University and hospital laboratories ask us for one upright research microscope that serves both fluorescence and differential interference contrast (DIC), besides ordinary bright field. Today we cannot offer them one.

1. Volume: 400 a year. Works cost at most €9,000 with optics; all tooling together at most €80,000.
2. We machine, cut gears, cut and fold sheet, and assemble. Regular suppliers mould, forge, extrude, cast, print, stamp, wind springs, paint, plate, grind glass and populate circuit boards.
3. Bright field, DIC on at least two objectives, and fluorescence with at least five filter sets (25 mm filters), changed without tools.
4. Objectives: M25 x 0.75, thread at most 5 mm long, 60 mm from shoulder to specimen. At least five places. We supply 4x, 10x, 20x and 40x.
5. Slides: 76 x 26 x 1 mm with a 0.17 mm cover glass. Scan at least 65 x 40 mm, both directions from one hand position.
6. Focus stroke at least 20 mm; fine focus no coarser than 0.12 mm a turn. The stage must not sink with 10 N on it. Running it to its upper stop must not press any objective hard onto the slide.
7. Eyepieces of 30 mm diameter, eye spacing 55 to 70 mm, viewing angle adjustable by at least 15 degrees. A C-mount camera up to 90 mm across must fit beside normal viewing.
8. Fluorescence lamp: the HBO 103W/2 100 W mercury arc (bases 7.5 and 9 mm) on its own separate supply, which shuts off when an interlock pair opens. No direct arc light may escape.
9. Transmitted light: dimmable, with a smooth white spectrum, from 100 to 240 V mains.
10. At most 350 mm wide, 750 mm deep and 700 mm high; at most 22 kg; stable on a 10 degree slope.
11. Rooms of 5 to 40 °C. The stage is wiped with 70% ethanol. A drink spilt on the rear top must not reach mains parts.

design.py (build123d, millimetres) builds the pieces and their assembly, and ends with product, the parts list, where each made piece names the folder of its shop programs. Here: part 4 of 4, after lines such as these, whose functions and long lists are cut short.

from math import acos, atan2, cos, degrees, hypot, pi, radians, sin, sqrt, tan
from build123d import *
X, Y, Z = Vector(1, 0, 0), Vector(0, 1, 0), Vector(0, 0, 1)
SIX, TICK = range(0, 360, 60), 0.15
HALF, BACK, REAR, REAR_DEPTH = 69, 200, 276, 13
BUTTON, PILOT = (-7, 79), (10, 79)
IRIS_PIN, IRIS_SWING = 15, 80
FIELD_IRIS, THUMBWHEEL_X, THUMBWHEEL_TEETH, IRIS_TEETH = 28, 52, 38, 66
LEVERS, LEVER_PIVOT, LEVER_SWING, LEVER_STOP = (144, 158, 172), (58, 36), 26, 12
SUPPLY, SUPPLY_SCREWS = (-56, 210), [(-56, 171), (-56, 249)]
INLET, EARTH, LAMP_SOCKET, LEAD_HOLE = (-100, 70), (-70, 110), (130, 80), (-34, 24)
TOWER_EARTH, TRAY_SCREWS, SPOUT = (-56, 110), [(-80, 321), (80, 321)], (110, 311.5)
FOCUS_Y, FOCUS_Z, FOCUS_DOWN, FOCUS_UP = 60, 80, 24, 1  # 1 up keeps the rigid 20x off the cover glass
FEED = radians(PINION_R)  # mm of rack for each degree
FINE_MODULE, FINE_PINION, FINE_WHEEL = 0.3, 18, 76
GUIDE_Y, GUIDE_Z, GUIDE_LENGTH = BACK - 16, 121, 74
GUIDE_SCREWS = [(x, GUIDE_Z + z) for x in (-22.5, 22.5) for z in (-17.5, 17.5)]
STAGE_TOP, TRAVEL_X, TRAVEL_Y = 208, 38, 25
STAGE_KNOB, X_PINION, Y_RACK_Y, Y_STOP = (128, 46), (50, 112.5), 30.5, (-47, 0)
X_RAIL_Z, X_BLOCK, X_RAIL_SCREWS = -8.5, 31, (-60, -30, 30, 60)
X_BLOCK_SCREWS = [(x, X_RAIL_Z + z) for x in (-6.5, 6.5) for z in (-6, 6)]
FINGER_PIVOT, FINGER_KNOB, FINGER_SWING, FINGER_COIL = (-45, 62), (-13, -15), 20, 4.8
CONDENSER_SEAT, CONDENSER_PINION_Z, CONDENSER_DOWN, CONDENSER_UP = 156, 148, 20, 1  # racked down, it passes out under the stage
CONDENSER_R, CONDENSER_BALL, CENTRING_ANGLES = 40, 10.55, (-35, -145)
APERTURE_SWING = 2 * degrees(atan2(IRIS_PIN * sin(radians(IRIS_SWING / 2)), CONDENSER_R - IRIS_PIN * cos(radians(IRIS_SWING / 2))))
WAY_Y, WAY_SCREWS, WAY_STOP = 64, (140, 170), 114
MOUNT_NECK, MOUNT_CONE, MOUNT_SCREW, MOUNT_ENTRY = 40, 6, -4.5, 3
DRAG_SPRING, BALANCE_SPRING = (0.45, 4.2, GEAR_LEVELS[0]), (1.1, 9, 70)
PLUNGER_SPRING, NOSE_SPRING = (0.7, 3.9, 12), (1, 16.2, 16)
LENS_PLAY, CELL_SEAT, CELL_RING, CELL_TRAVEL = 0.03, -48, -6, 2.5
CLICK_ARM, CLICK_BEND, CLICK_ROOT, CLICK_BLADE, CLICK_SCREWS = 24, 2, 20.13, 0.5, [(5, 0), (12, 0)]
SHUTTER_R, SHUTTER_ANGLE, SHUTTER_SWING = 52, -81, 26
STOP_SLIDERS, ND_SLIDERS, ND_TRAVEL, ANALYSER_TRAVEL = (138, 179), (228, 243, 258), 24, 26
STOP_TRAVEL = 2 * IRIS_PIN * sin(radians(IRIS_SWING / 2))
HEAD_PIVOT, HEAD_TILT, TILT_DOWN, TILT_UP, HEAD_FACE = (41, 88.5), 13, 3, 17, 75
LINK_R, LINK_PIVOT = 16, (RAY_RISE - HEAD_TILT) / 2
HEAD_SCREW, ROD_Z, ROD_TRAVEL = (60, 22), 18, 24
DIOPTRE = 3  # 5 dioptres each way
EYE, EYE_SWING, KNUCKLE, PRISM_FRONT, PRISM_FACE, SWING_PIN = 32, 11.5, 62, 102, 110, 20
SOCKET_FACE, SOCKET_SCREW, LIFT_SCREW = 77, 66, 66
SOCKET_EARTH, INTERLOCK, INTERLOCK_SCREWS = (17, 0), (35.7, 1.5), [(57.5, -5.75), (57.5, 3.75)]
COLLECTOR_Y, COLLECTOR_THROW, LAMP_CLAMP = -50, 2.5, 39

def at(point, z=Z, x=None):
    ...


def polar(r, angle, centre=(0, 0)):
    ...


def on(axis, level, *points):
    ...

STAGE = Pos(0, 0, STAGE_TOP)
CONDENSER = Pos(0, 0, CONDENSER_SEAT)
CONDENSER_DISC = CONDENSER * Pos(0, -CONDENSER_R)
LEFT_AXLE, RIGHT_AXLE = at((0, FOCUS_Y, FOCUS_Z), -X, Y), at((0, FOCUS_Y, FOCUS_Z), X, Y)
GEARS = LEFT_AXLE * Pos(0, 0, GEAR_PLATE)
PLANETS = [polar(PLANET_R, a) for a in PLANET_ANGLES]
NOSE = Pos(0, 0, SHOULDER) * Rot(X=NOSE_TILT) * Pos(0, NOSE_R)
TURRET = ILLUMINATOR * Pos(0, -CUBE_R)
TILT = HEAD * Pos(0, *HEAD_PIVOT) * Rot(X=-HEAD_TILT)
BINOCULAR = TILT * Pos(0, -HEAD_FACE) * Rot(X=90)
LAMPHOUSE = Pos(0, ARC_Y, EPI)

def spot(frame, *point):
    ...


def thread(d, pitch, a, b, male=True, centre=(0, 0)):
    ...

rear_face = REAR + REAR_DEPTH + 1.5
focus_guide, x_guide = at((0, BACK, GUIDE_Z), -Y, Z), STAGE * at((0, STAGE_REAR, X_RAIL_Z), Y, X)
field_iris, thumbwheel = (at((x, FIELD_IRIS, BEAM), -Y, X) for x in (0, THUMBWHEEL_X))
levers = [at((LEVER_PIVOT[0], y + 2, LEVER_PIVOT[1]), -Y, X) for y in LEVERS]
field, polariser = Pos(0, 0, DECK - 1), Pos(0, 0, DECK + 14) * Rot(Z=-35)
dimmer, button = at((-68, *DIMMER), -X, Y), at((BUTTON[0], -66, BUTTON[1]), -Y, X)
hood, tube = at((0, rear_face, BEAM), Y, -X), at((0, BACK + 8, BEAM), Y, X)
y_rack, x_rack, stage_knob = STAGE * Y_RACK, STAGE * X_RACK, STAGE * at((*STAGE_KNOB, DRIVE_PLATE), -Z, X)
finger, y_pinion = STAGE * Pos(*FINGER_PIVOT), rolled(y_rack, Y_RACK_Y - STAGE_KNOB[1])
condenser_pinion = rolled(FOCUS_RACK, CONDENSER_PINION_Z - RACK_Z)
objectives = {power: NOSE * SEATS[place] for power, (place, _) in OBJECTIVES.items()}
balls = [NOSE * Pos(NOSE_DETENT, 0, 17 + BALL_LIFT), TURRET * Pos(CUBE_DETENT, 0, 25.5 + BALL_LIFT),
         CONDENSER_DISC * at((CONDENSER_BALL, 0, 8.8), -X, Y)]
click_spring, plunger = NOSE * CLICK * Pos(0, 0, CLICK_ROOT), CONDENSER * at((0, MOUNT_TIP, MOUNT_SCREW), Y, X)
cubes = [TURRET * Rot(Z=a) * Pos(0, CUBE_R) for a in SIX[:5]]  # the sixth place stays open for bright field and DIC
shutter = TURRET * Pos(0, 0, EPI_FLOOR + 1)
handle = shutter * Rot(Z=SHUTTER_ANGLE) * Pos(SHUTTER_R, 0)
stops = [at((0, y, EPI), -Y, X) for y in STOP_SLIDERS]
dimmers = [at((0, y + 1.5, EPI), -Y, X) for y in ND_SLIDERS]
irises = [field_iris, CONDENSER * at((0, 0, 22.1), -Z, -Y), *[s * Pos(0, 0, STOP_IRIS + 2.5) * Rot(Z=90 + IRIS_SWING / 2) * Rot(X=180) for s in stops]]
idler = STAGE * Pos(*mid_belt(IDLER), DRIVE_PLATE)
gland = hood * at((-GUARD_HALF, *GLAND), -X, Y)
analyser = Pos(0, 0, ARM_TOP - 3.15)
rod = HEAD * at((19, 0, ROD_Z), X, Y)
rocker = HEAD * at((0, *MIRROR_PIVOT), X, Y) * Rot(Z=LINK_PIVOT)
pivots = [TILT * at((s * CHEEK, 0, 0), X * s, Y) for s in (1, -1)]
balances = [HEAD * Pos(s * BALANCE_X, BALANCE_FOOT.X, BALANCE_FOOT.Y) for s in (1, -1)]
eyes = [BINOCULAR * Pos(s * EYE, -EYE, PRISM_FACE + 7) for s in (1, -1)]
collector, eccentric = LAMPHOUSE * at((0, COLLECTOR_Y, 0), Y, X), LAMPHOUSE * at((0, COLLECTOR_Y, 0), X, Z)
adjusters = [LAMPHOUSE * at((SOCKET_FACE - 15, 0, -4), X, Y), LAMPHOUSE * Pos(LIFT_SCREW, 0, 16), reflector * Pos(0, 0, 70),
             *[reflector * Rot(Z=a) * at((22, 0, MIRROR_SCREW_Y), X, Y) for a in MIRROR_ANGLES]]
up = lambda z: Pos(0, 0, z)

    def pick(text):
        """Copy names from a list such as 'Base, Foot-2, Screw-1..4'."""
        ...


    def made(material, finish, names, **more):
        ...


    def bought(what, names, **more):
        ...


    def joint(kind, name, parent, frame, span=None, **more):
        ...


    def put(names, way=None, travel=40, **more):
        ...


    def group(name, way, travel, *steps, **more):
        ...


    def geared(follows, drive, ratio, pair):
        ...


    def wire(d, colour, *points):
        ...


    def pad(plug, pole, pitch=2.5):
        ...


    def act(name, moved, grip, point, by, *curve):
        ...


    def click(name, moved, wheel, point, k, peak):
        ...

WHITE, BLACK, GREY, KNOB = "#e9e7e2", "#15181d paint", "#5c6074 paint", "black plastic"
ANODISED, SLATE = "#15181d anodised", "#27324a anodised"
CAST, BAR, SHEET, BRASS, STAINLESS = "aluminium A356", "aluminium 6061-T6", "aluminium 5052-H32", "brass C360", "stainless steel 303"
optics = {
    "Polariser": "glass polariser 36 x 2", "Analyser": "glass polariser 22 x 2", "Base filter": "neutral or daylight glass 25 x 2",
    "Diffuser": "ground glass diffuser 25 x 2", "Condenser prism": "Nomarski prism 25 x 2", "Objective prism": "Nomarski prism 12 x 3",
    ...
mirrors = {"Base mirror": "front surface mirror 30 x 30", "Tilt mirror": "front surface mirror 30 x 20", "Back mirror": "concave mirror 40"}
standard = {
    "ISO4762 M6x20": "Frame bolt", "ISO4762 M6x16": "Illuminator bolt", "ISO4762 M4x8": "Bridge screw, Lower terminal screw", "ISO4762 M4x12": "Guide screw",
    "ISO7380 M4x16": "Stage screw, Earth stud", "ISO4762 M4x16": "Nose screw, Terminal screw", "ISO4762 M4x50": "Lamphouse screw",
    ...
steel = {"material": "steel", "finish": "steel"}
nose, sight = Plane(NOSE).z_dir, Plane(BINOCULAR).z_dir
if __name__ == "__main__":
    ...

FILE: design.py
    along_x = lambda frame: at(frame.position, X)
    along_y = lambda frame: at(frame.position, Y)
    stage_ratio = -FINE_PINION / FINE_WHEEL
    rigid, cell_axis = (4, 10, 20), Plane(objectives[40]).z_dir

    product = {
        "name": "Upright fluorescence DIC research microscope",
        "yearly": 400,
        "pieces": {
            **made(CAST, WHITE + " paint", "Tower, Base, Arm, Illuminator body, Illuminator lid"),
            **made(CAST, GREY, "Right tilt shell, Left tilt shell"),
            **made(CAST, "aluminium", "Lamp hood"),
            **made(CAST, BLACK, "Stage bracket, Condenser carrier, Nose support, Head base, Right prism housing, Left prism housing, "
                                "Right lamphouse, Left lamphouse, Lamp socket, Condenser cover"),
            **made(BAR, SLATE, "Top plate"),
            **made(BAR, ANODISED, "Field mount, Polariser ring, Mirror block, Lever comb, Collector tube, Torque ring, Coarse ring, Lower plate, Vernier, "
                                  "Carriage, Condenser body, Condenser turret, Condenser barrel, Grip ring, Cube turret, Filter cube, "
                                  "Splitter sledge, Rod knob, Camera port, Mirror rocker, Face plate, Right prism cover, Left prism cover, Eyepiece, "
                                  "Lamp collar, Mirror cup, Mirror cell, Shutter handle, Prism seat, Dioptre ring, Cell ring"),
            **made(BAR, "aluminium", "Spacer, Band post"),
            **made(SHEET, ANODISED, "Filter lever, Aperture lever, Analyser slider, Stop slider, ND slider, Socket lid, Shutter, Stop mount"),
            **made(SHEET, BLACK, "Lamp guard", inside="aluminium"),
            **made(SHEET, "aluminium", "Drive plate"),
            **made("steel DC01", GREY, "Band"),
            **made("steel DC01", "#3a4156 paint", "Rear cover"),
            **made("steel DC01", "zinc steel", "Bottom plate, Iris bracket"),
            **made("mild steel S235", "zinc steel", "Turret bridge"),
            **made(BRASS, "brass", "Left bush, Right bush, Gear plate, Planet wheel, Iris gear, Condenser way, X tube, X pinion, "
                                   "Hinge sleeve, Hinge nut, Collar nut, Collector cell, Coarse tube"),
            **made(BRASS, "blackened brass", "Gib"),
            **made(BRASS, "chrome", "Mount ring, Nosepiece, Eyepiece sleeve"),
            **made(BRASS, "nickel", "Objective 4x, Objective 10x, Objective 20x, Objective 40x, Lens cell, Lock collar, Lamp clamp, Anode clamp, Finger cap"),
            **made("alloy steel 42CrMo4", "nickel", "Centring screw, Adjusting screw"),
            **made("alloy steel 42CrMo4", "blackened steel", "Focus pinion, Last planet, Last wheel, Rack, Y pinion, Condenser pinion"),
            **made(STAINLESS, "stainless steel", "Fine shaft, Fine pinion, First planet, Second planet, Knob sleeve, Y shaft, "
                                                 "Nose stud, Turret stud, Path rod, Collector shaft"),
            **made("stainless steel 304", "stainless steel", "Holder plate, Holder bar, Finger, Finger post, Finger knob"),
            **made("spring steel", "steel", "Finger spring, Ball spring, Return spring, Drag spring, Balance spring, Plunger spring, Nose spring"),
            **made("stainless spring steel 301", "stainless steel", "Click spring", flexible=True),
            **made("PA12", KNOB, "Drip tray, Dust shield"),
            **made("ABS", WHITE + " plastic", "Front cover, Right head cover, Left head cover, Tool cap"),
            **made("ABS", KNOB, "Base cover, Small knob, Coarse knob, Fine knob, Fine wheel, X knob, Y knob, Prism slider"),
            **made("PBT-GF30", KNOB, "Collector knob, Adjusting knob"),
            **made("acetal (POM)", KNOB, "Thumbwheel"),
            **made("ceramic machinable", "white plastic", "Lamp carrier"),
            **made("FR4", "green", "Dimmer board"),
            **{n: {"bought": what} for what, names in standard.items() for n in names.split(", ")},
            **{n: {"bought": what, "material": "glass", "finish": "clear"} for n, what in optics.items()},
            **{n: {"bought": what, "material": "glass", "finish": "chrome"} for n, what in mirrors.items()},
            **bought("latching push switch, changeover, 9 mm square, 30 V 0.1 A", "Preset switch", finish="white plastic", material="PC"),
            **bought("latching push switch, changeover, 9 mm square, 30 V 0.1 A", "Preset button", finish="#8fd070 plastic", material="PC"),
            **bought("snap-in hole plug 10 mm", "Blanking plug", finish=WHITE + " plastic", material="PA6"),
            **bought("potentiometer 10k, 16 mm, knurled shaft", "Potentiometer", threads=[thread(7, 0.75, -5, 0)], grams=8, **steel),
            **bought("potentiometer 10k, 16 mm, knurled shaft", "Potentiometer shaft", **steel),
            **bought("iris diaphragm 36 mm, 1 to 22 mm aperture", "Iris, Iris ring", material="aluminium", finish="blackened steel"),
            **bought("shoulder screw 4x16 M3, thread lock", "Shoulder screw", threads=[thread(3, 0.5, 0, -4)], **steel),
            **bought("shoulder screw 4x3 M3, thread lock", "Shutter pivot", threads=[thread(3, 0.5, 0, -4)], **steel),
            **bought("shoulder screw 8x6 M6, thread lock", "Tilt pivot", threads=[thread(6, 1, 0, -7)], **steel),
            **bought("enclosed power supply 100-240 V to 12 V 150 W", "Power supply", material="aluminium", finish="aluminium", grams=480,
                     threads=[thread(3, 0.5, 0, 6, False, (0, y)) for y in (-39, 39)]),
            **bought("snap-in IEC C14 mains inlet with switch and fuse 250 V 2.5 A", "Mains inlet", material="PA6", finish=KNOB, grams=35),
            **bought("snap-in 2-pole circular connector 16 mm, 10 A", "Lamp outlet, Lamp plug", material="PA6", finish="nickel", grams=12),
            **bought("ceramic lamp holder GY6.35", "Bulb holder", material="ceramic steatite", finish="white plastic",
                     threads=[thread(3, 0.5, 67, 61, False, (x, 0)) for x in (-7, 7)]),
            **bought("halogen bulb GY6.35 12 V 100 W", "Halogen bulb", material="quartz glass", finish="clear", grams=3),
            **bought("mercury short-arc lamp 100 W, HBO 103W/2", "Arc lamp", material="quartz glass", finish="clear", grams=12),
            **bought("ball rail slide MGW15H, 150 long", "Focus rail", **steel),
            **bought("ball rail slide MGW15H, 150 long", "Focus block", threads=[thread(4, 0.7, 16, 10.4, False, (z - GUIDE_Z, x)) for x, z in GUIDE_SCREWS], **steel),
            **bought("ball rail slide MGN7H, 130 long", "Cross rail", **steel),
            **bought("ball rail slide MGN7H, 130 long", "Cross block", threads=[thread(2, 0.4, 8, 5.2, False, (x, z - X_RAIL_Z)) for x, z in X_BLOCK_SCREWS], **steel),
            **bought("wave spring washer 52 x 40 x 0.5, free height 3", "Focus wave washer", flexible=True, material="spring steel", finish="steel"),
            **bought("wave spring washer 36 x 28.4 x 0.5, free height 2", "Hinge wave washer", flexible=True, material="spring steel", finish="steel"),
            **bought("curved spring washer 15 x 8.4 x 0.4, free height 1.7", "Spring washer", flexible=True, material="spring steel", finish="steel"),
            **bought("timing pulley MXL 20 teeth, bore 8", "Pulley", material="aluminium", finish="aluminium"),
            **bought("flanged timing pulley MXL 20 teeth, bore 8", "Flanged pulley", material="aluminium", finish="aluminium"),
            **bought("hard felt plug 4 x 4.2", "Felt plug", material="felt", finish="felt"),
            **bought("timing belt MXL 121 teeth, 4 wide", "Belt", material="rubber", finish="black rubber"),
            **bought("knurled thumb screw M3x6", "Holder screw", threads=[thread(3, 0.5, 0, -6)], **steel),
            **bought("knurled thumb screw M4x12", "Socket screw", threads=[thread(4, 0.7, 0, -12)], material="steel", finish="blackened steel"),
            **bought("fibre friction washer 28 x 8.4 x 1.2", "Friction washer", material="phenolic laminate", finish="#7a4a2a plastic"),
            **bought("strain relief grommet for 9 mm cable", "Grommet", material="silicone", finish="black rubber"),
            **bought("subminiature microswitch, normally open, 30 V 0.1 A, 150 C", "Interlock switch", material="PPS-GF40", finish=KNOB, grams=2),
            **bought("serrated lock washer DIN 6798 A 4.3", "Toothed washer", **steel),
            **bought("ceramic spacer 8 x 3.2 x 4", "Hood spacer", material="ceramic steatite", finish="white plastic"),
            **bought("hexagon spacer M4 x 90, tapped at both ends", "Guard post", threads=[thread(4, 0.7, *z, False) for z in ((0, 10), (90, 80))], **steel),
            **bought("shim ring 3 x 5 x 1", "Idler shim", **steel),
            **bought("crossed roller bearing CRBH 208, 20 x 36 x 8, preloaded", "Bearing inner ring, Bearing outer ring", **steel),
        },
        "bodies": {
            "frame": pick("Tower"),
            "coarse": pick("Coarse tube, Gear plate, Coarse knob, Coarse ring, Tube screw-1..2, Drag spring"),
            "fine": pick("Fine shaft, Fine pinion, Fine knob, Fine wheel"),
            "planet 1": pick("First planet, Planet wheel-1, Planet clip-1"),
            "planet 2": pick("Second planet, Planet wheel-2, Planet clip-2"),
            "planet 3": pick("Last planet, Planet wheel-3"),
            "pinion": pick("Focus pinion, Last wheel"),
            "focus": pick("Focus block, Guide screw-5..8, Stage bracket, Rack-1..2, Rack screw-1..4, Lower plate, Stage screw-1..4, Stop pin-1..2, "
                          "Vernier, Vernier screw-1..2, Condenser way, Way screw-1..2"),
            "stage y": pick("Top plate, Gib-1..2, Gib screw-1..6, Cross rail, Cross rail screw-1..4, Cross stop-1..2, Drive plate, "
                            "Drive plate screw-1..2, Spacer-5..6, Knob sleeve, Shoulder screw-2, Belt, Idler inner ring, Idler shim, Idler screw, Idler nut"),
            "idler": pick("Idler outer ring"),
            "y knob": pick("Y pinion, Y shaft, Y knob"),
            "x knob": pick("X tube, X knob, Pulley-1"),
            "x pinion": pick("X pinion, Flanged pulley"),
            "stage x": pick("Cross block, Carriage, Carriage screw-1..4, Rack-3, Rack screw-5..6, Holder plate, Holder screw-1..2, Holder bar, Finger spring"),
            "finger": pick("Finger, Finger post, Finger knob, Finger cap, Finger screw"),
            "condenser": pick("Condenser carrier, Centring screw-1..2, Plunger screw, Play screw-1..2, Mount ring-1, Condenser body, Condenser cover, Iris-2, "
                              "Condenser screw-1..2, Condenser barrel, Condenser top lens, Condenser lens, Plunger, Plunger spring, Ball spring-2, Key pin, "
                              "Quarter wave plate"),
            "condenser knob": pick("Condenser pinion, Small knob-2, Spring washer-1"),
            "prism turret": pick("Condenser turret, Condenser prism-1..2"),
            "aperture": pick("Aperture lever"),
            "aperture iris": pick("Iris ring-2"),
            "nosepiece": pick("Nosepiece, Grip ring, Grip screw-1..3, Bearing outer ring, Objective 40x, Cell ring, Nose spring")
            + [f"{part} {power}x-1" for power in rigid for part in ("Objective", "Front lens", "Rear lens")],
            "sprung nose": pick("Lens cell, Front lens 40x, Rear lens 40x"),
            **{f"prism {k}": pick(f"Prism slider-{k}, Objective prism-{k}, Felt plug-{k}") for k in (1, 2, 3)},
            "cube turret": pick("Cube turret, Filter cube-1..5, Cube screw-1..5, Exciter-1..5, Barrier-1..5, Dichroic-1..5"),
            **{f"detent {k}": pick(f"Ball-{k}") for k in (2, 3)},
            "shutter": pick("Shutter, Shutter handle, Handle screw"),
            **{f"stop {k}": pick(f"Stop slider-{k}") for k in (1, 2)},
            **{f"iris {k}": pick(f"Iris ring-{k + 2}") for k in (1, 2)},
            **{f"nd {k}": pick(f"ND slider-{k}, ND glass-{k}, Felt plug-{k + 3}") for k in (1, 2, 3)},
            **{f"filter {k}": pick(f"Filter lever-{k}, Base filter-{k}") for k in (1, 2, 3)},
            "analyser": pick("Analyser slider, Analyser"),
            "polariser": pick("Polariser ring, Polariser, Polariser screw"),
            "field wheel": pick("Thumbwheel"),
            "field iris": pick("Iris ring-1, Iris gear"),
            "dimmer": pick("Potentiometer shaft, Small knob-1"),
            "preset": pick("Preset button"),
            "light path": pick("Splitter sledge, Port splitter, Compensating block, Path rod, Rod knob, Felt plug-9..11"),
            "tilt": pick("Right tilt shell, Left tilt shell, Link pin, Face plate, Face screw-1..4"),
            "mirror": pick("Mirror rocker, Tilt mirror"),
            "right tube": pick("Right prism housing, Hinge sleeve, Hinge nut, Hinge wave washer-1..2, Short pin-1..2, Relay lens, Eye splitter, Right prism, "
                               "Right prism cover, Prism cover screw-1..2, Eyepiece sleeve-1"),
            "left tube": pick("Left prism housing, Left prism, Left prism cover, Prism cover screw-3..4, Eyepiece sleeve-2"),
            **{f"eyepiece {k}": pick(f"Eyepiece-{k}") for k in (1, 2)},
            **{f"dioptre {k}": pick(f"Dioptre ring-{k}, Drag ring-{k}, Field lens-{k}, Eye lens-{k}") for k in (1, 2)},
            "collector knob": pick("Collector shaft, Short pin-3, Lock collar, Lock screw, Spring washer-2, Collector knob"),
            "collector": pick("Collector cell, Collector lens-2"),
        },
        "joins": [[a, b, how] for how, pairs in {
            "glue": [("Foot-1..4", "Bottom plate"), ("Preset switch, Pilot LED", "Base cover"), ("Polariser", "Polariser ring"), ("Base mirror", "Mirror block"),
                     ("Iris-1", "Iris bracket"), ("Iris-2", "Condenser cover"), ("Iris-3..4", "Stop mount-1..2"), ("Lens-2, Stop lens-1..2", "Illuminator body"),
                     ("Iris ring-1", "Iris gear"), ("Base filter-1..3", "Filter lever-1..3"), ("Diffuser", "Collector tube"),
                     ("Lens-1, Collector lens-1..2, Tube lens", "Field mount, Collector tube, Collector cell, Mount ring-2"),
                     ("Pulley, Flanged pulley", "X tube, X pinion"), ("Condenser prism-1..2", "Condenser turret"), ("Condenser top lens, Condenser lens", "Condenser barrel"),
                     *[(f"Front lens {power}x, Rear lens {power}x", f"Objective {power}x") for power in rigid],
                     ("Front lens 40x, Rear lens 40x", "Lens cell"), ("Cell ring", "Objective 40x"), ("Quarter wave plate", "Mount ring-1"),
                     ("Objective prism-1..3", "Prism slider-1..3"), ("Relay lens", "Hinge sleeve"), ("Analyser", "Analyser slider"),
                     *[(glass + "-1..5", "Filter cube-1..5") for glass in ("Exciter", "Barrier", "Dichroic")],
                     ("ND glass-1..3", "ND slider-1..3"), ("Port splitter, Compensating block", "Splitter sledge"),
                     ("Deflecting prism", "Prism seat"), ("Port prism", "Head base"), ("Port lens", "Camera port"),
                     ("Tilt mirror", "Mirror rocker"), ("Hinge sleeve, Right prism", "Right prism housing"), ("Left prism", "Left prism housing"),
                     ("Eye splitter", "Hinge sleeve"), ("Field lens-1..2, Eye lens-1..2", "Dioptre ring-1..2"), ("Back mirror", "Mirror cell"),
                     ("Felt plug-1..8", "Prism slider-1..3, ND slider-1..3, Arm, Field mount"), ("Felt plug-9..11", "Splitter sledge"),
                     # retaining compound, where a press fit would close the bore that a shaft runs in
                     ("Left bush, Right bush", "Base"), ("Focus pinion", "Last wheel"), ("Gear plate, Coarse ring", "Coarse tube"),
                     ("Fine knob, Fine wheel", "Fine shaft"), ("X knob, Y knob", "X tube, Y shaft"),
                     ("Coarse knob", "Gear plate"), ("Polariser screw", "Polariser ring"), ("Potentiometer", "Base"), ("Play screw-1..2", "Condenser carrier"),
                     ("Turret screw", "Turret stud"), ("Nose stud", "Nose support"), ("Hinge nut", "Hinge sleeve"), ("Finger screw", "Finger post"),
                     ("Handle screw", "Shutter handle"), ("Splitter sledge, Rod knob", "Path rod"), ("Knob sleeve", "Drive plate"),
                     ("Mount ring-1..2", "Condenser body, Head base")],
            "press": [("Tool cap, Focus stop-1..2", "Tower"), ("Lever pin, Lever stop pin", "Lever comb"),
                      ("Potentiometer shaft, Condenser pinion", "Small knob-1..2"), ("Standoff-1..6", "Rear cover"),
                      ("Halogen bulb", "Bulb holder"),  # its pins sit in sprung contacts
                      ("Fine pinion", "Fine shaft"), ("First planet, Second planet, Last planet", "Planet wheel-1..3"),
                      ("Stop pin-1..2", "Lower plate, Condenser way"), ("Cross stop-1..2", "Top plate"),
                      ("Y pinion", "Y shaft"), ("Bearing outer ring", "Nosepiece"), ("Rocker pin, Guide pin", "Head base"),
                      ("Link pin", "Right tilt shell"), ("Short pin-1..2", "Right prism housing"), ("Short pin-3, Collector knob", "Collector shaft"),
                      ("Adjusting screw-1..5", "Adjusting knob-1..5"), ("Key pin", "Condenser carrier"), ("Short pin-4..5", "Illuminator body, Right lamphouse")],
            "weld": [("Holder bar", "Holder plate"), ("Finger post, Finger knob", "Finger")],
            "snap": [("Mains inlet, Lamp outlet", "Rear cover"), ("Grommet", "Lamp socket"), ("Blanking plug", "Base")],
            "clamp": [("Lamp collar, Mirror cup", half + " lamphouse") for half in ("Right", "Left")],
        }.items() for firsts, seconds in pairs for a, b in zip(pick(firsts), pick(seconds) * 6)],
        "joints": [
            joint("hinge", "coarse", "frame", RIGHT_AXLE, [-FOCUS_DOWN / FEED, FOCUS_UP / FEED], holds_by=pick("Focus wave washer, Gear plate")),
            joint("hinge", "fine", "coarse", RIGHT_AXLE, holds_by=pick("Drag spring, Fine pinion")),  # the focus stops end it after 253 turns
            *[joint("hinge", f"planet {k}", "coarse", along_x(GEARS * Pos(*c))) for k, c in enumerate(PLANETS, 1)],
            joint("hinge", "pinion", "coarse", RIGHT_AXLE),
            joint("slide", "focus", "frame", at(focus_guide.position), [-FOCUS_DOWN, FOCUS_UP]),
            joint("slide", "stage y", "focus", along_y(STAGE), [-TRAVEL_Y, TRAVEL_Y]),
            joint("hinge", "y knob", "stage y", at(stage_knob.position), [-TRAVEL_Y / FEED, TRAVEL_Y / FEED]),
            joint("hinge", "x knob", "stage y", at(stage_knob.position), [-TRAVEL_X / FEED, TRAVEL_X / FEED]),
            joint("hinge", "x pinion", "stage y", STAGE * Pos(*X_PINION, -25), [-TRAVEL_X / FEED, TRAVEL_X / FEED]),
            joint("hinge", "idler", "stage y", idler * up(3)),
            joint("slide", "stage x", "stage y", along_x(x_guide), [-TRAVEL_X, TRAVEL_X]),
            joint("hinge", "finger", "stage x", finger, [-FINGER_SWING, 0]),
            joint("slide", "condenser", "focus", CONDENSER * Pos(0, WAY_Y), [-CONDENSER_DOWN, CONDENSER_UP]),
            joint("hinge", "condenser knob", "condenser", condenser_pinion, [-CONDENSER_DOWN / FEED, CONDENSER_UP / FEED],
                  holds_by=pick("Spring washer-1, Condenser carrier")),
            joint("hinge", "prism turret", "condenser", CONDENSER_DISC, holds_by=pick("Ball-3, Condenser turret")),
            joint("hinge", "aperture", "condenser", CONDENSER_DISC, [-APERTURE_SWING / 2, APERTURE_SWING / 2]),
            joint("hinge", "aperture iris", "condenser", irises[1], [-IRIS_SWING / 2, IRIS_SWING / 2]),
            joint("hinge", "nosepiece", "frame", NOSE, holds_by=pick("Ball-1, Grip ring")),
            joint("slide", "sprung nose", "nosepiece", objectives[40] * up(CELL_SEAT), [0, CELL_TRAVEL]),
            *[joint("slide", f"prism {k}", "nosepiece", NOSE * Rot(Z=a) * at((0, -40, 11), -Y), [0, 40], comes_out=True,
                    holds_by=pick(f"Felt plug-{k}, Grip ring"), after={"nosepiece": -a}) for k, a in enumerate(SIX[:3], 1)],
            joint("hinge", "cube turret", "frame", TURRET, holds_by=pick("Ball-2, Cube turret")),
            *[joint("slide", f"detent {k + 1}", parent, balls[k], [0, 0.7]) for k, parent in enumerate(("frame", "condenser"), 1)],
            joint("hinge", "shutter", "frame", shutter, [0, SHUTTER_SWING], holds_by=pick("Small wave washer-4, Shutter")),
            # the irises' own friction holds the stop sliders, the aperture lever and the field wheel
            *[joint("slide", f"stop {k}", "frame", along_x(p), [0, STOP_TRAVEL]) for k, p in enumerate(stops, 1)],
            *[joint("hinge", f"iris {k}", "frame", p, [-IRIS_SWING, 0]) for k, p in enumerate(stops, 1)],
            *[joint("slide", f"nd {k}", "frame", along_x(p), [-ND_TRAVEL, 0], holds_by=pick(f"Felt plug-{k + 3}, Illuminator body"))
              for k, p in enumerate(dimmers, 1)],
            *[joint("hinge", f"filter {k}", "frame", p, [0, LEVER_SWING], holds_by=pick(f"Small wave washer-{k}, Filter lever-{k}")) for k, p in enumerate(levers, 1)],
            joint("slide", "analyser", "frame", along_x(analyser), [0, ANALYSER_TRAVEL], holds_by=pick("Felt plug-7, Analyser slider")),
            joint("hinge", "polariser", "frame", polariser, holds_by=pick("Felt plug-8, Polariser ring")),
            joint("hinge", "field wheel", "frame", thumbwheel, [0, IRIS_SWING * IRIS_TEETH / THUMBWHEEL_TEETH]),
            joint("hinge", "field iris", "frame", field_iris, [-IRIS_SWING, 0]),
            joint("hinge", "dimmer", "frame", dimmer, [-270, 0]),
            joint("slide", "preset", "frame", button, [-1.5, 0]),
            joint("slide", "light path", "frame", rod, [0, ROD_TRAVEL], holds_by=pick("Felt plug-9, Guide pin")),
            joint("hinge", "tilt", "frame", pivots[1], [-TILT_DOWN, TILT_UP], holds_by=pick("Friction washer-1, Right tilt shell")),
            joint("hinge", "mirror", "frame", rocker, [-TILT_UP / 2, TILT_DOWN / 2]),
            joint("hinge", "right tube", "tilt", BINOCULAR, [-EYE_SWING, EYE_SWING], holds_by=pick("Hinge wave washer-1, Face plate")),
            joint("hinge", "left tube", "right tube", BINOCULAR, [-2 * EYE_SWING, 2 * EYE_SWING], holds_by=pick("Hinge wave washer-2, Left prism housing")),
            *[joint("slide", f"eyepiece {k + 1}", parent, eyes[k], [0, 20], loose=True) for k, parent in enumerate(("right tube", "left tube"))],
            *[joint("screw", f"dioptre {k}", f"eyepiece {k}", p, [-360 * DIOPTRE, 360 * 8], pitch=1, comes_out=True,
                    holds_by=pick(f"Drag ring-{k}, Eyepiece-{k}")) for k, p in enumerate(eyes, 1)],
            joint("hinge", "collector knob", "frame", eccentric, holds_by=pick("Spring washer-2, Right lamphouse")),
            joint("slide", "collector", "frame", collector, [-COLLECTOR_THROW, COLLECTOR_THROW]),
        ],
        "stops": [{"joint": name, "at": end, "between": pick(pair)} for name, ends, pair in [
            ("coarse", [-FOCUS_DOWN / FEED], "Focus block, Focus stop-1"), ("coarse", [FOCUS_UP / FEED], "Focus block, Focus stop-2"),
            ("stage y", [-TRAVEL_Y, TRAVEL_Y], "Top plate, Stop pin-1"),
            ("stage x", [-TRAVEL_X], "Cross block, Cross stop-1"), ("stage x", [TRAVEL_X], "Cross block, Cross stop-2"),
            ("finger", [-FINGER_SWING, 0], "Finger, Holder plate"),
            ("condenser", [-CONDENSER_DOWN], "Condenser carrier, Stop pin-2"), ("condenser", [CONDENSER_UP], "Condenser carrier, Stage bracket"),
            ("light path", [0, ROD_TRAVEL], "Splitter sledge, Head base"), ("tilt", [-TILT_DOWN, TILT_UP], "Right tilt shell, Head base"),
            ("sprung nose", [0], "Lens cell, Objective 40x"), ("sprung nose", [CELL_TRAVEL], "Lens cell, Cell ring"),
        ] for end in ends],
        "couples": [
            geared("planet 1", "fine", stage_ratio, "Planet wheel-1, Fine pinion"),
            geared("planet 2", "planet 1", stage_ratio, "Planet wheel-2, First planet"),
            geared("planet 3", "planet 2", stage_ratio, "Planet wheel-3, Second planet"),
            geared("pinion", "planet 3", stage_ratio, "Last wheel, Last planet"),
            geared("focus", "pinion", FEED, "Rack-1, Focus pinion"),
            geared("focus", "coarse", FEED, "Rack-1, Focus pinion"),  # the coarse knob carries the whole train round, so the two add
            geared("stage y", "y knob", FEED, "Rack-2, Y pinion"),
            {"follows": "x pinion", "drive": "x knob", "between": pick("Flanged pulley, Pulley"), "belt": "Belt-1"},
            {"follows": "idler", "drive": "x knob", "between": pick("Idler outer ring, Pulley"), "belt": "Belt-1", "crossed": True},
            geared("stage x", "x pinion", FEED, "Rack-3, X pinion"),
            geared("condenser", "condenser knob", FEED, "Rack-1, Condenser pinion"),
            geared("field iris", "field wheel", -THUMBWHEEL_TEETH / IRIS_TEETH, "Iris gear, Thumbwheel"),
        ],
        "loops": [
            {"type": "slot", "between": ["mirror", "tilt"], "at": spot(rocker, -LINK_R, LINK_R, 26), "axis": X, "along": (0, *polar(1, LINK_PIVOT + 135))},
            *[{"type": "slot", "between": [f"stop {k}", f"iris {k}"], "at": spot(irises[k + 1], IRIS_PIN, 0, 8), "axis": Y, "along": Z} for k in (1, 2)],
            {"type": "slot", "between": ["collector", "collector knob"], "at": spot(eccentric, COLLECTOR_THROW, 0, 15.5), "axis": X, "along": Z},
            {"type": "slot", "between": ["aperture", "aperture iris"], "at": spot(irises[1], IRIS_PIN, 0, 8), "axis": Z, "along": Y},
        ],
        "limbs": [{"name": "detent 1", "of": "Click spring-1", "box": [[-CLICK_ARM - 5, -5, -3], [0, 5, 2]], "at": click_spring.position,
                   "axis": Plane(click_spring).y_dir, "range": [0, 1.8], "with": ["Ball-1"]}],
        "followers": [{"joint": f"detent {k}", "between": pick(f"Ball-{k}, {wheel}"), "toward": -1}
                      for k, wheel in enumerate(("Grip ring", "Cube turret", "Condenser turret"), 1)],
        "springs": [
            *[{"copy": f"Ball spring-{k}", "from": [parent, spot(balls[k], 0, 0, 10)], "to": [f"detent {k + 1}", spot(balls[k], 0, 0, 2)]}
              for k, parent in enumerate(("frame", "condenser"), 1)],
            {"copy": "Nose spring-1", "from": ["nosepiece", spot(objectives[40], 0, 0, CELL_RING)],
             "to": ["sprung nose", spot(objectives[40], 0, 0, CELL_RING - NOSE_SPRING[2])]},
            {"copy": "Drag spring-1", "from": ["coarse", GEARS.position], "to": ["fine", spot(GEARS, 0, 0, DRAG_SPRING[2])]},
            *[{"copy": f"Balance spring-{k}", "from": ["frame", p.position], "to": ["tilt", spot(p, 0, 0, BALANCE_SPRING[2])]} for k, p in enumerate(balances, 1)],
            {"copy": "Finger spring-1", "from": ["stage x", spot(finger, FINGER_COIL, -1, 1.6)], "to": ["finger", spot(finger, FINGER_COIL, 1, 8.5)]},
        ],
        "cables": [
            # two cores, earth and the interlock pair to the separate arc supply, which cuts lamp and igniter off while that pair is open
            wire(9, "black", (spot(LAMPHOUSE, LIFT_SCREW, 33, -44), -Z), ((92, 416, 268), (0.5, 0, -1)), ((160, 418, 150), (0.5, 0, -1))),
            wire(6, "black", ((LAMP_SOCKET[0], rear_face + 33, LAMP_SOCKET[1]), Y), ((130, 402, 35), (0, 0.1, -1)), ((118, 372, 10), (-1, -0.8, 0)), (spot(gland, 0, 0, 22), -X)),
            *[wire(1.3, "grey", *[(spot(LAMPHOUSE, LIFT_SCREW + s, 30.5, z), Z) for z in (-44, -27)], (spot(LAMPHOUSE, 63.5, INTERLOCK[0] + s, -15), Z),
                   (spot(LAMPHOUSE, 60, INTERLOCK[0], 4 * s - 5), -X)) for s in (-1, 1)],
            *[wire(2, colour, ((INLET[0] + x, rear_face - 28, INLET[1] + 12), -Y), ((SUPPLY[0] - 34 + x, rear_face - 20, SUPPLY[1] - 79.5), Z))
              for x, colour in ((-7, "brown"), (7, "blue"))],
            # the inlet's earth has the stud's first nut to itself; toothed washers bite through the paint at every bond
            wire(2, "green", ((INLET[0], rear_face - 28, INLET[1]), -Y), (*on(Y, rear_face - 3, EARTH), Z)),
            wire(2, "green", (*on(Y, rear_face - 8, EARTH), X), (*on(Y, BACK + 10, TOWER_EARTH), -Y)),
            wire(2, "green", (*on(Y, rear_face - 8, EARTH), -Y), ((SUPPLY[0] - 18, rear_face - 20, SUPPLY[1] - 79.5), Z)),
            *[lead for k, (s, colour) in enumerate(((-1, "black"), (1, "red"))) for lead in (
                wire(2.5, colour, pad("supply", k, 5.08), ((5, 255, 125 - 5 * k), (-1, 0, -1)), ((SUPPLY[0] + 30 - 9 * k, rear_face - 20, SUPPLY[1] - 79.5), Z)),
                wire(2.5, colour, pad("lamp", 1 - k, 5.08), ((LAMP_SOCKET[0], rear_face - 10, LAMP_SOCKET[1] - 6.5 * s), Y)),
                wire(2, "white", (spot(gland, 1.5 * s, 0, -8), -X), *[(spot(hood, -25, 1.5 * s, z), -Y) for z in (72, 66)],
                     (spot(hood, -19, 4 * s, 56), -X), (spot(hood, -10, 4.5 * s, 59), -X)),
                wire(3, "white", *[(spot(LAMPHOUSE, LIFT_SCREW + 2 * s, 33, z), Z) for z in (-44, -26)], (spot(LAMPHOUSE, 50, 21, 2 * s - 20), -X),
                     (spot(LAMPHOUSE, 30 + 4 * s, 3.5, s * LAMP_CLAMP), -Y)))],
            wire(2, "green", *[(spot(LAMPHOUSE, LIFT_SCREW, 35.5, z), Z) for z in (-44, -24)], (spot(LAMPHOUSE, 44, 24, -16), -X),
                 (spot(LAMPHOUSE, 42, *SOCKET_EARTH), X)),
            *[wire(1.3, "grey", pad(plug, k), *[((LEAD_HOLE[0] + 2 * k - 2, y, LEAD_HOLE[1] + z), -Y) for y in (BACK + 22, BACK - 30, 15)], end)
              for plug, z, ends in (("knob", -2, [(spot(dimmer, x, 6, -15), -X) for x in (-4, 0, 4)]),
                                    ("preset", 0, [(spot(button, x, -4.5, -10), Z) for x in (-3, 0, 3)]),
                                    ("pilot", 2, [((PILOT[0] + x, -59, PILOT[1]), Z) for x in (-1.2, 1.2)])) for k, end in enumerate(ends)],
        ],
        "order": [
            put("Tower"), put("Focus stop-1..2, Band post-1..2", -Y), put("Tool cap", Z),
            put("Focus rail, Focus block", -Y), put("Guide screw-1..4", -Y),
            *group("substage", -Y, 60,
                   put("Stage bracket"), put("Condenser way", -Y), put("Way screw-1..2", -Y), put("Rack-1", -X), put("Rack screw-1..2", -X),
                   *group("stage", Z, 140,
                          put("Top plate"), put("Cross rail, Cross block", Y), put("Cross rail screw-1..4, Cross stop-1..2", Y), put("Carriage", Y),
                          put("Carriage screw-1..4", Y), put("Lower plate", -Z), put("Gib-1..2", -Z), put("Gib screw-1..6, Stop pin-1", -Z),
                          put("Rack-2..3", -Z), put("Rack screw-3..6", -Z), put("Vernier", X), put("Vernier screw-1..2, Spacer-5..6", -Z),
                          *group("stage drive", -Z, 40,
                                 put("Drive plate"), put("Knob sleeve", -Z), put("X tube", Z, 70), put("Pulley, Flanged pulley", Z), put("X pinion", Z),
                                 put("Shoulder screw-2", Z), put("Belt", in_place="wound"),  # a closed belt, looped over its pulleys
                                 put("Idler shim", Z), put("Idler inner ring, Idler outer ring", Z), put("Idler screw", Z), put("Idler nut", -Z),
                                 put("X knob", -Z), put("Y shaft", Z, 120), put("Y pinion", Z), put("Y knob", -Z)),
                          put("Drive plate screw-1..2", -Z, 30),
                          *group("slide holder", Z, 30,
                                 put("Finger"), put("Finger post, Finger knob", Z), put("Holder plate", Z), put("Holder bar", Z), put("Finger spring", Z),
                                 put("Finger cap", Z), put("Finger screw", Z)),
                          put("Holder screw-1..2", Z)),
                   put("Stage screw-1..4", -Z, 20),
                   *group("condenser carrier", -Z, 150,
                          put("Condenser carrier"), put("Key pin", -Z), put("Condenser pinion", X, 80), put("Spring washer-1", -X),
                          *group("condenser", Z, 60,
                                 put("Condenser body"), put("Mount ring-1", -Z), put("Quarter wave plate", -Z), put("Ball spring-2", X, 60), put("Ball-3", X, 60),
                                 put("Condenser turret", Z), put("Condenser prism-1..2", Z), put("Aperture lever", Z), put("Iris-2, Iris ring-2", Z),
                                 put("Condenser cover", Z), put("Condenser screw-1..2", Z),
                                 *group("top lens", Z, 40, put("Condenser barrel"), put("Condenser top lens", -Z), put("Condenser lens", -Z))),
                          put("Plunger", Y, 60), put("Plunger spring", Y, 60), put("Plunger screw", Y)),
                   put("Stop pin-2", -Y, 20), put("Play screw-1..2", X, 15)),
            put("Guide screw-5..8", path=[(0, -20, 0), (0, 0, -60)]),
            *group("base", -Y, 180,
                   put("Base"), put("Left bush", -X, 60), put("Right bush", X), put("Blanking plug", X),
                   put("Potentiometer, Potentiometer shaft", path=[(20, 0, 0), (0, 0, -60)]), put("Small knob-1", -X),
                   put("Focus pinion", path=[(62, 0, 0), (0, 0, -100)]), put("Torque ring", -X), put("Ring screw", Z),
                   put("Focus wave washer", -X), put("Last wheel", -X),
                   *group("gear plate", -X, 200,
                          put("Gear plate"), put("Coarse tube", X), put("Tube screw-1", -Z), put("Last planet", X), put("Planet wheel-3", -X),
                          put("Second planet", -X), put("Planet wheel-2", -X), put("First planet", -X), put("Planet wheel-1", -X), put("Planet clip-1..2", X)),
                   put("Coarse ring", X), put("Tube screw-2", -Z), put("Fine shaft", -X, 240), put("Drag spring", -X), put("Fine pinion", -X),
                   put("Coarse knob", -X, 60), put("Fine knob", -X), put("Fine wheel", X),
                   *group("base cover", Z, 50, put("Base cover"), put("Preset switch, Preset button", -Y), put("Pilot LED", Y, 15)),
                   put("Cover screw-1..2", Z), put("Field mount", Z), put("Lens-1, Felt plug-8", Z), put("Polariser ring", Z), put("Polariser", Z),
                   put("Polariser screw", Plane(polariser).x_dir)),
            put("Frame bolt-1..4", Y, 100), put("Small knob-2", -X),
            *[put(f"Centring screw-{k}", (*polar(1, a), 0)) for k, a in enumerate(CENTRING_ANGLES, 1)],
            *group("bottom plate", None, 0,
                   put("Bottom plate"), put("Mirror block", Z), put("Base mirror", Z),
                   *group("field stop", Z, 60, put("Iris bracket"), put("Iris-1, Iris ring-1", -Y), put("Iris gear", -Y), put("Thumbwheel", -Y),
                          put("Shoulder screw-1", -Y)),
                   *group("filter levers", Z, 60, put("Lever comb"), put("Filter lever-1..3", Z), put("Small wave washer-1..3", Z),
                          put("Lever pin, Lever stop pin", -Y, 50), put("Base filter-1..3", Z)),
                   put("Plate screw-7..12, Foot-1..4", -Z), path=[(-13, 0, 0), (0, 0, -90)]),
            put("Plate screw-1..6", -Z),
            put("Band", Z, 80), put("Band screw-1..2", -Y, 15),
            *group("arm", -Y, 60,
                   put("Arm"),
                   *group("nosepiece", -Z, 40,
                          put("Nose support"), put("Click spring", -nose), put("Click screw-1..2, Ball-1", -nose),
                          *group("disc", -nose, 40, put("Nosepiece"), put("Bearing inner ring, Bearing outer ring", nose), put("Prism slider-1..3", nose),
                                 put("Objective prism-1..3, Felt plug-1..3", nose), put("Grip ring", nose), put("Grip screw-1..3", nose)),
                          put("Nose stud", -nose),
                          *group("objective 40", -cell_axis, 20,
                                 put("Lens cell"), put("Front lens 40x", -cell_axis), put("Rear lens 40x", cell_axis), put("Objective 40x", -cell_axis, 70),
                                 put("Nose spring", cell_axis), put("Cell ring", cell_axis)),
                          *[step for power, p in objectives.items() if power in rigid for step in group(
                              f"objective {power}", -Plane(p).z_dir, 20, put(f"Objective {power}x"), put(f"Front lens {power}x", -Plane(p).z_dir),
                              put(f"Rear lens {power}x", Plane(p).z_dir))]),
                   put("Nose screw-1..3", Z)),
            put("Frame bolt-5..8", Y, 100),
            *group("collector tube", Y, 100, put("Collector tube"), put("Diffuser", -Y), put("Collector lens-1", Y)),
            put("Spacer-1..4, Toothed washer-2", Y), put("Bonding screw", Y),
            *group("rear cover", Y, 90,
                   put("Rear cover"), put("Standoff-1..6, Mains inlet, Earth stud", Y), put("Lamp outlet, Lamp plug", Y),
                   put("Toothed washer-1, Power supply, Dimmer board, Drip tray", -Y), put("Earth nut-1, Board screw-1..4", -Y), put("Earth nut-2", -Y),
                   put("Panel screw-1..2, Tray screw-1..2, Guard post-1..2", Y), put("Guard screw-1..2", -Y)),

            put("Rear screw-1..4, Hood spacer-1..2", Y),
            *group("lamp hood", Y, 40, put("Lamp hood"), put("Bulb holder", -Y, 80), put("Bulb holder screw-1..2", Y), put("Halogen bulb", -Y, 80)),
            put("Hood screw-1..2", Y),
            *group("lamp guard", Y, 100, put("Lamp guard"), put("Gland", X), put("Gland nut", -X)),
            put("Guard screw-3..4", Y),
            put("Felt plug-7", Z), put("Analyser slider", Z), put("Analyser", Z),
            *group("illuminator", Z, 60,
                   put("Illuminator body"), put("Shutter", Z, 60), put("Small wave washer-4", Z, 60), put("Shutter washer", Z, 60),
                   put("Shutter pivot", Z, 60), put("Shutter handle", -Z), put("Handle screw", Z), put("Stop slider-1..2", path=[(-31, 0, 0), (0, 0, 50)]),
                   *[step for k in (1, 2) for step in group(
                       f"stop {k}", None, 0, put(f"Stop mount-{k}"), put(f"Iris-{k + 2}, Iris ring-{k + 2}", Y), put(f"Return spring-{k + 4}", -X),
                       path=[(0, 0, 4), (0, -2.5, 0), (0, 0, 60)])],
                   put("Stop screw-1..4", X), put("Lens-2, Stop lens-1..2", Z, 50),
                   put("Short pin-4", Y), put("Lamp collar", Y), put("Collar nut", path=[(0, -8, 0), (0, 0, 60)]),
                   *[step for k in (1, 2, 3) for step in group(f"nd {k}", -X, 90, put(f"ND slider-{k}"), put(f"ND glass-{k}, Felt plug-{k + 3}", Y))]),
            put("Illuminator bolt-1..4", Z, 80),
            *group("lid", Z, 70,
                   put("Illuminator lid"), put("Ball spring-1", -Z),
                   *group("cube turret", -Z, 40,
                          put("Cube turret"),
                          *[step for k, c in enumerate(cubes, 1) for step in group(
                              f"cube {k}", -Z, 50, put(f"Filter cube-{k}"), put(f"Dichroic-{k}", Plane(c).x_dir), put(f"Exciter-{k}", Plane(c).y_dir),
                              put(f"Barrier-{k}", Z))],
                          put("Cube screw-1..5", Z), put("Turret stud", -Z), put("Turret bridge", Z), put("Turret screw, Ball-2", Z)),
                   put("Bridge screw-1..2", Z)),
            put("Illuminator bolt-5..8", Z), put("Front cover", -Y, 80), put("Front screw-1..2", -Z, 15),
            *group("head", None, 0,
                   put("Head base"), put("Mount ring-2", -Z), put("Tube lens", -Z),
                   *group("sledge", Z, 110, put("Splitter sledge"), put("Port splitter, Compensating block", Z), put("Felt plug-9..11", -Z)),
                   put("Guide pin, Path rod", X, 100), put("Port prism, Prism seat", Z, 110), put("Seat screw-1..2, Deflecting prism", Z, 90),
                   put("Dust shield", Z, 70), put("Shield screw-1..2", -Y), put("Camera port", Y, 80), put("Port lens", Y, 60),
                   put("Mirror rocker", Z), put("Rocker pin", X, 90), put("Tilt mirror", -Y), put("Friction washer-1", X), put("Friction washer-2", -X),
                   *group("tilting housing", Z, 90,
                          put("Right prism housing"), put("Short pin-1", -sight), put("Short pin-2", sight, 60), put("Right prism", sight, 80),
                          put("Left prism housing", sight, 110), put("Hinge wave washer-2", sight), put("Hinge sleeve", sight, 120),
                          put("Eye splitter", sight, 80), put("Left prism", sight), put("Face plate", -sight), put("Hinge wave washer-1", -sight),
                          put("Hinge nut, Relay lens", -sight), put("Right tilt shell", X), put("Left tilt shell", -X), put("Face screw-1..2", sight, 110),
                          put("Face screw-3..4", -sight, 110), put("Left prism cover", sight), put("Right prism cover", sight),
                          put("Prism cover screw-1..4", sight), put("Eyepiece sleeve-1..2", sight), turn={"at": TILT.position, "axis": -X, "angle": TILT_UP}),
                   put("Link pin, Wave washer-1", X), put("Wave washer-2", -X), put("Tilt pivot-1", X), put("Tilt pivot-2", -X), put("Balance spring-1..2", Y),
                   put("Right head cover", X, 70), put("Left head cover", -X, 70), put("Head cover screw-1, Rod knob", X), put("Head cover screw-2", -X),
                   path=[(0, -MOUNT_ENTRY, 0), (0, 0, 30)]),
            put("Head clamp screw", -Y, 110),
            *[step for k in (1, 2) for step in group(
                f"eyepiece {k}", sight, 30, put(f"Dioptre ring-{k}"), put(f"Field lens-{k}, Drag ring-{k}", -sight), put(f"Eye lens-{k}", sight), put(f"Eyepiece-{k}", -sight))],
            put("Collector cell", Y), put("Collector lens-2", Y), put("Left lamphouse", -X, 60),
            *group("back mirror", X, 60,
                   put("Mirror cup"), put("Return spring-3", -Y, 50),
                   *group("mirror cell", -Y, 50, put("Mirror cell"), put("Back mirror", -Y), put("Return spring-4", -X)),
                   *[put(f"Adjusting {part}-{k + 1}", Plane(adjusters[k]).z_dir) for k in (2, 3, 4) for part in ("screw", "knob")]),
            *group("right lamphouse", X, 80,
                   put("Right lamphouse"), put("Collector shaft", -X, 80), put("Short pin-3", -X), put("Spring washer-2, Short pin-5", X),
                   put("Lock collar", X), put("Lock screw", -Y), put("Collector knob", X)),
            put("Toothed washer-5..6", -X), put("Lamphouse screw-1..4", -X, 70),
            *group("lamp socket", X, 80,
                   put("Lamp socket"), put("Grommet", -Z), put("Toothed washer-3, Interlock switch", -X), put("Earth screw", -X), put("Switch screw-1..2", Y),
                   *group("lamp carrier", -X, 50, put("Arc lamp"), put("Lamp clamp-1", Z), put("Anode clamp", -Z), put("Lamp carrier", X),
                          put("Terminal screw, Lower terminal screw", X), put("Lamp clamp screw-1..2", -X), put("Return spring-2", -Z)),
                   put("Return spring-1", X), put("Socket lid", X), put("Socket lid screw-1..3", X),
                   *[put(f"Adjusting {part}-{k + 1}", Plane(adjusters[k]).z_dir) for k in (0, 1) for part in ("screw", "knob")]),
            put("Toothed washer-4", X), put("Socket screw", X),
        ],
        "show": [
            {"light": True, "seconds": 0.4},
            {"move": {"coarse": -170, "finger": -FINGER_SWING, "tilt": 12}, "seconds": 1.2},
            {"move": {"nosepiece": -60, "prism turret": 60, "finger": 0}, "seconds": 1},
            {"move": {"coarse": 0, "right tube": 6, "left tube": -12}, "seconds": 1},
            {"move": {"cube turret": 60, "shutter": SHUTTER_SWING, "fine": 360, "stop 1": 10}, "seconds": 1},
            {"move": {"x knob": 250, "y knob": -150}, "seconds": 1.4},
        ],
        "carries": [{"on": ["Top plate-1"], "newtons": 10}],
        "spec": {
            "size": [300, None, 570], "grams": 22000, "volts": 230, "watts": 120, "range_c": [5, 40], "wetted": [], "meets": ["ethanol"],
            "mates": [["Nosepiece-1", "M25 nosepiece"], ["Objective 10x-1", "M25 objective"], ["Camera port-1", "C-mount male"]],
            "work": [{"drive": "coarse", "by": "hand", "out": "focus", "travel": FOCUS_DOWN + FOCUS_UP, "newtons": 10},
                     {"drive": "x knob", "by": "finger", "out": "stage x", "travel": 2 * TRAVEL_X, "newtons": 1},
                     {"drive": "y knob", "by": "finger", "out": "stage y", "travel": 2 * TRAVEL_Y, "newtons": 1}],
            "acts": [
                act("dim the lamp", "dimmer", "Small knob-1", spot(dimmer, 13, 0, 6), ["grease"], (0, 10), (-270, 10)),
                act("lower the stage", "coarse", "Coarse knob-1", spot(GEARS, 30, 0, 0), [pick("Focus wave washer, Gear plate"), "grease"], (0, 430), (-170, 430)),
                act("open the slide finger", "finger", "Finger knob-1", spot(finger, *FINGER_KNOB, 6), ["Finger spring-1"], (0, 1.7), (-FINGER_SWING, 2.5)),
                act("scan along the slide", "x knob", "X knob-1", spot(stage_knob, 17, 0, 58), ["grease"], (0, 15), (250, 15)),
                act("scan across the slide", "y knob", "Y knob-1", spot(stage_knob, 16, 0, 90), ["grease"], (0, 25), (-150, 25)),
                act("focus finely", "fine", "Fine knob-1", spot(GEARS, 16, 0, 27), [pick("Fine wheel, Coarse ring"), "grease"], (0, 8), (360, 8)),
                click("change the objective", "nosepiece", "Grip ring-1", spot(NOSE, 0, -56, 15), 1, 370),
                click("change the condenser prism", "prism turret", "Condenser turret-1", spot(CONDENSER_DISC, 0, -57, 9), 3, 80),
                click("change the filter cube", "cube turret", "Cube turret-1", spot(TURRET, 0, -72, 22), 2, 460),
                act("open the shutter", "shutter", "Shutter handle-1", spot(handle, 12, 0, -20), [pick("Small wave washer-4, Shutter"), "grease"], (0, 2.5), (SHUTTER_SWING, 2.5)),
                act("tilt the eyepieces", "tilt", "Face plate-1", spot(BINOCULAR, 38, 0, 3),
                    [pick("Friction washer-1, Right tilt shell"), pick("Friction washer-2, Left tilt shell")], (0, 22), (12, 18)),
                act("send all light to the eyes", "light path", "Rod knob-1", spot(rod, 0, 0, 46),
                    [pick(f"Felt plug-{k}, Guide pin") for k in (9, 10, 11)], (0, 2), (ROD_TRAVEL, 2)),
            ],
        },
    }
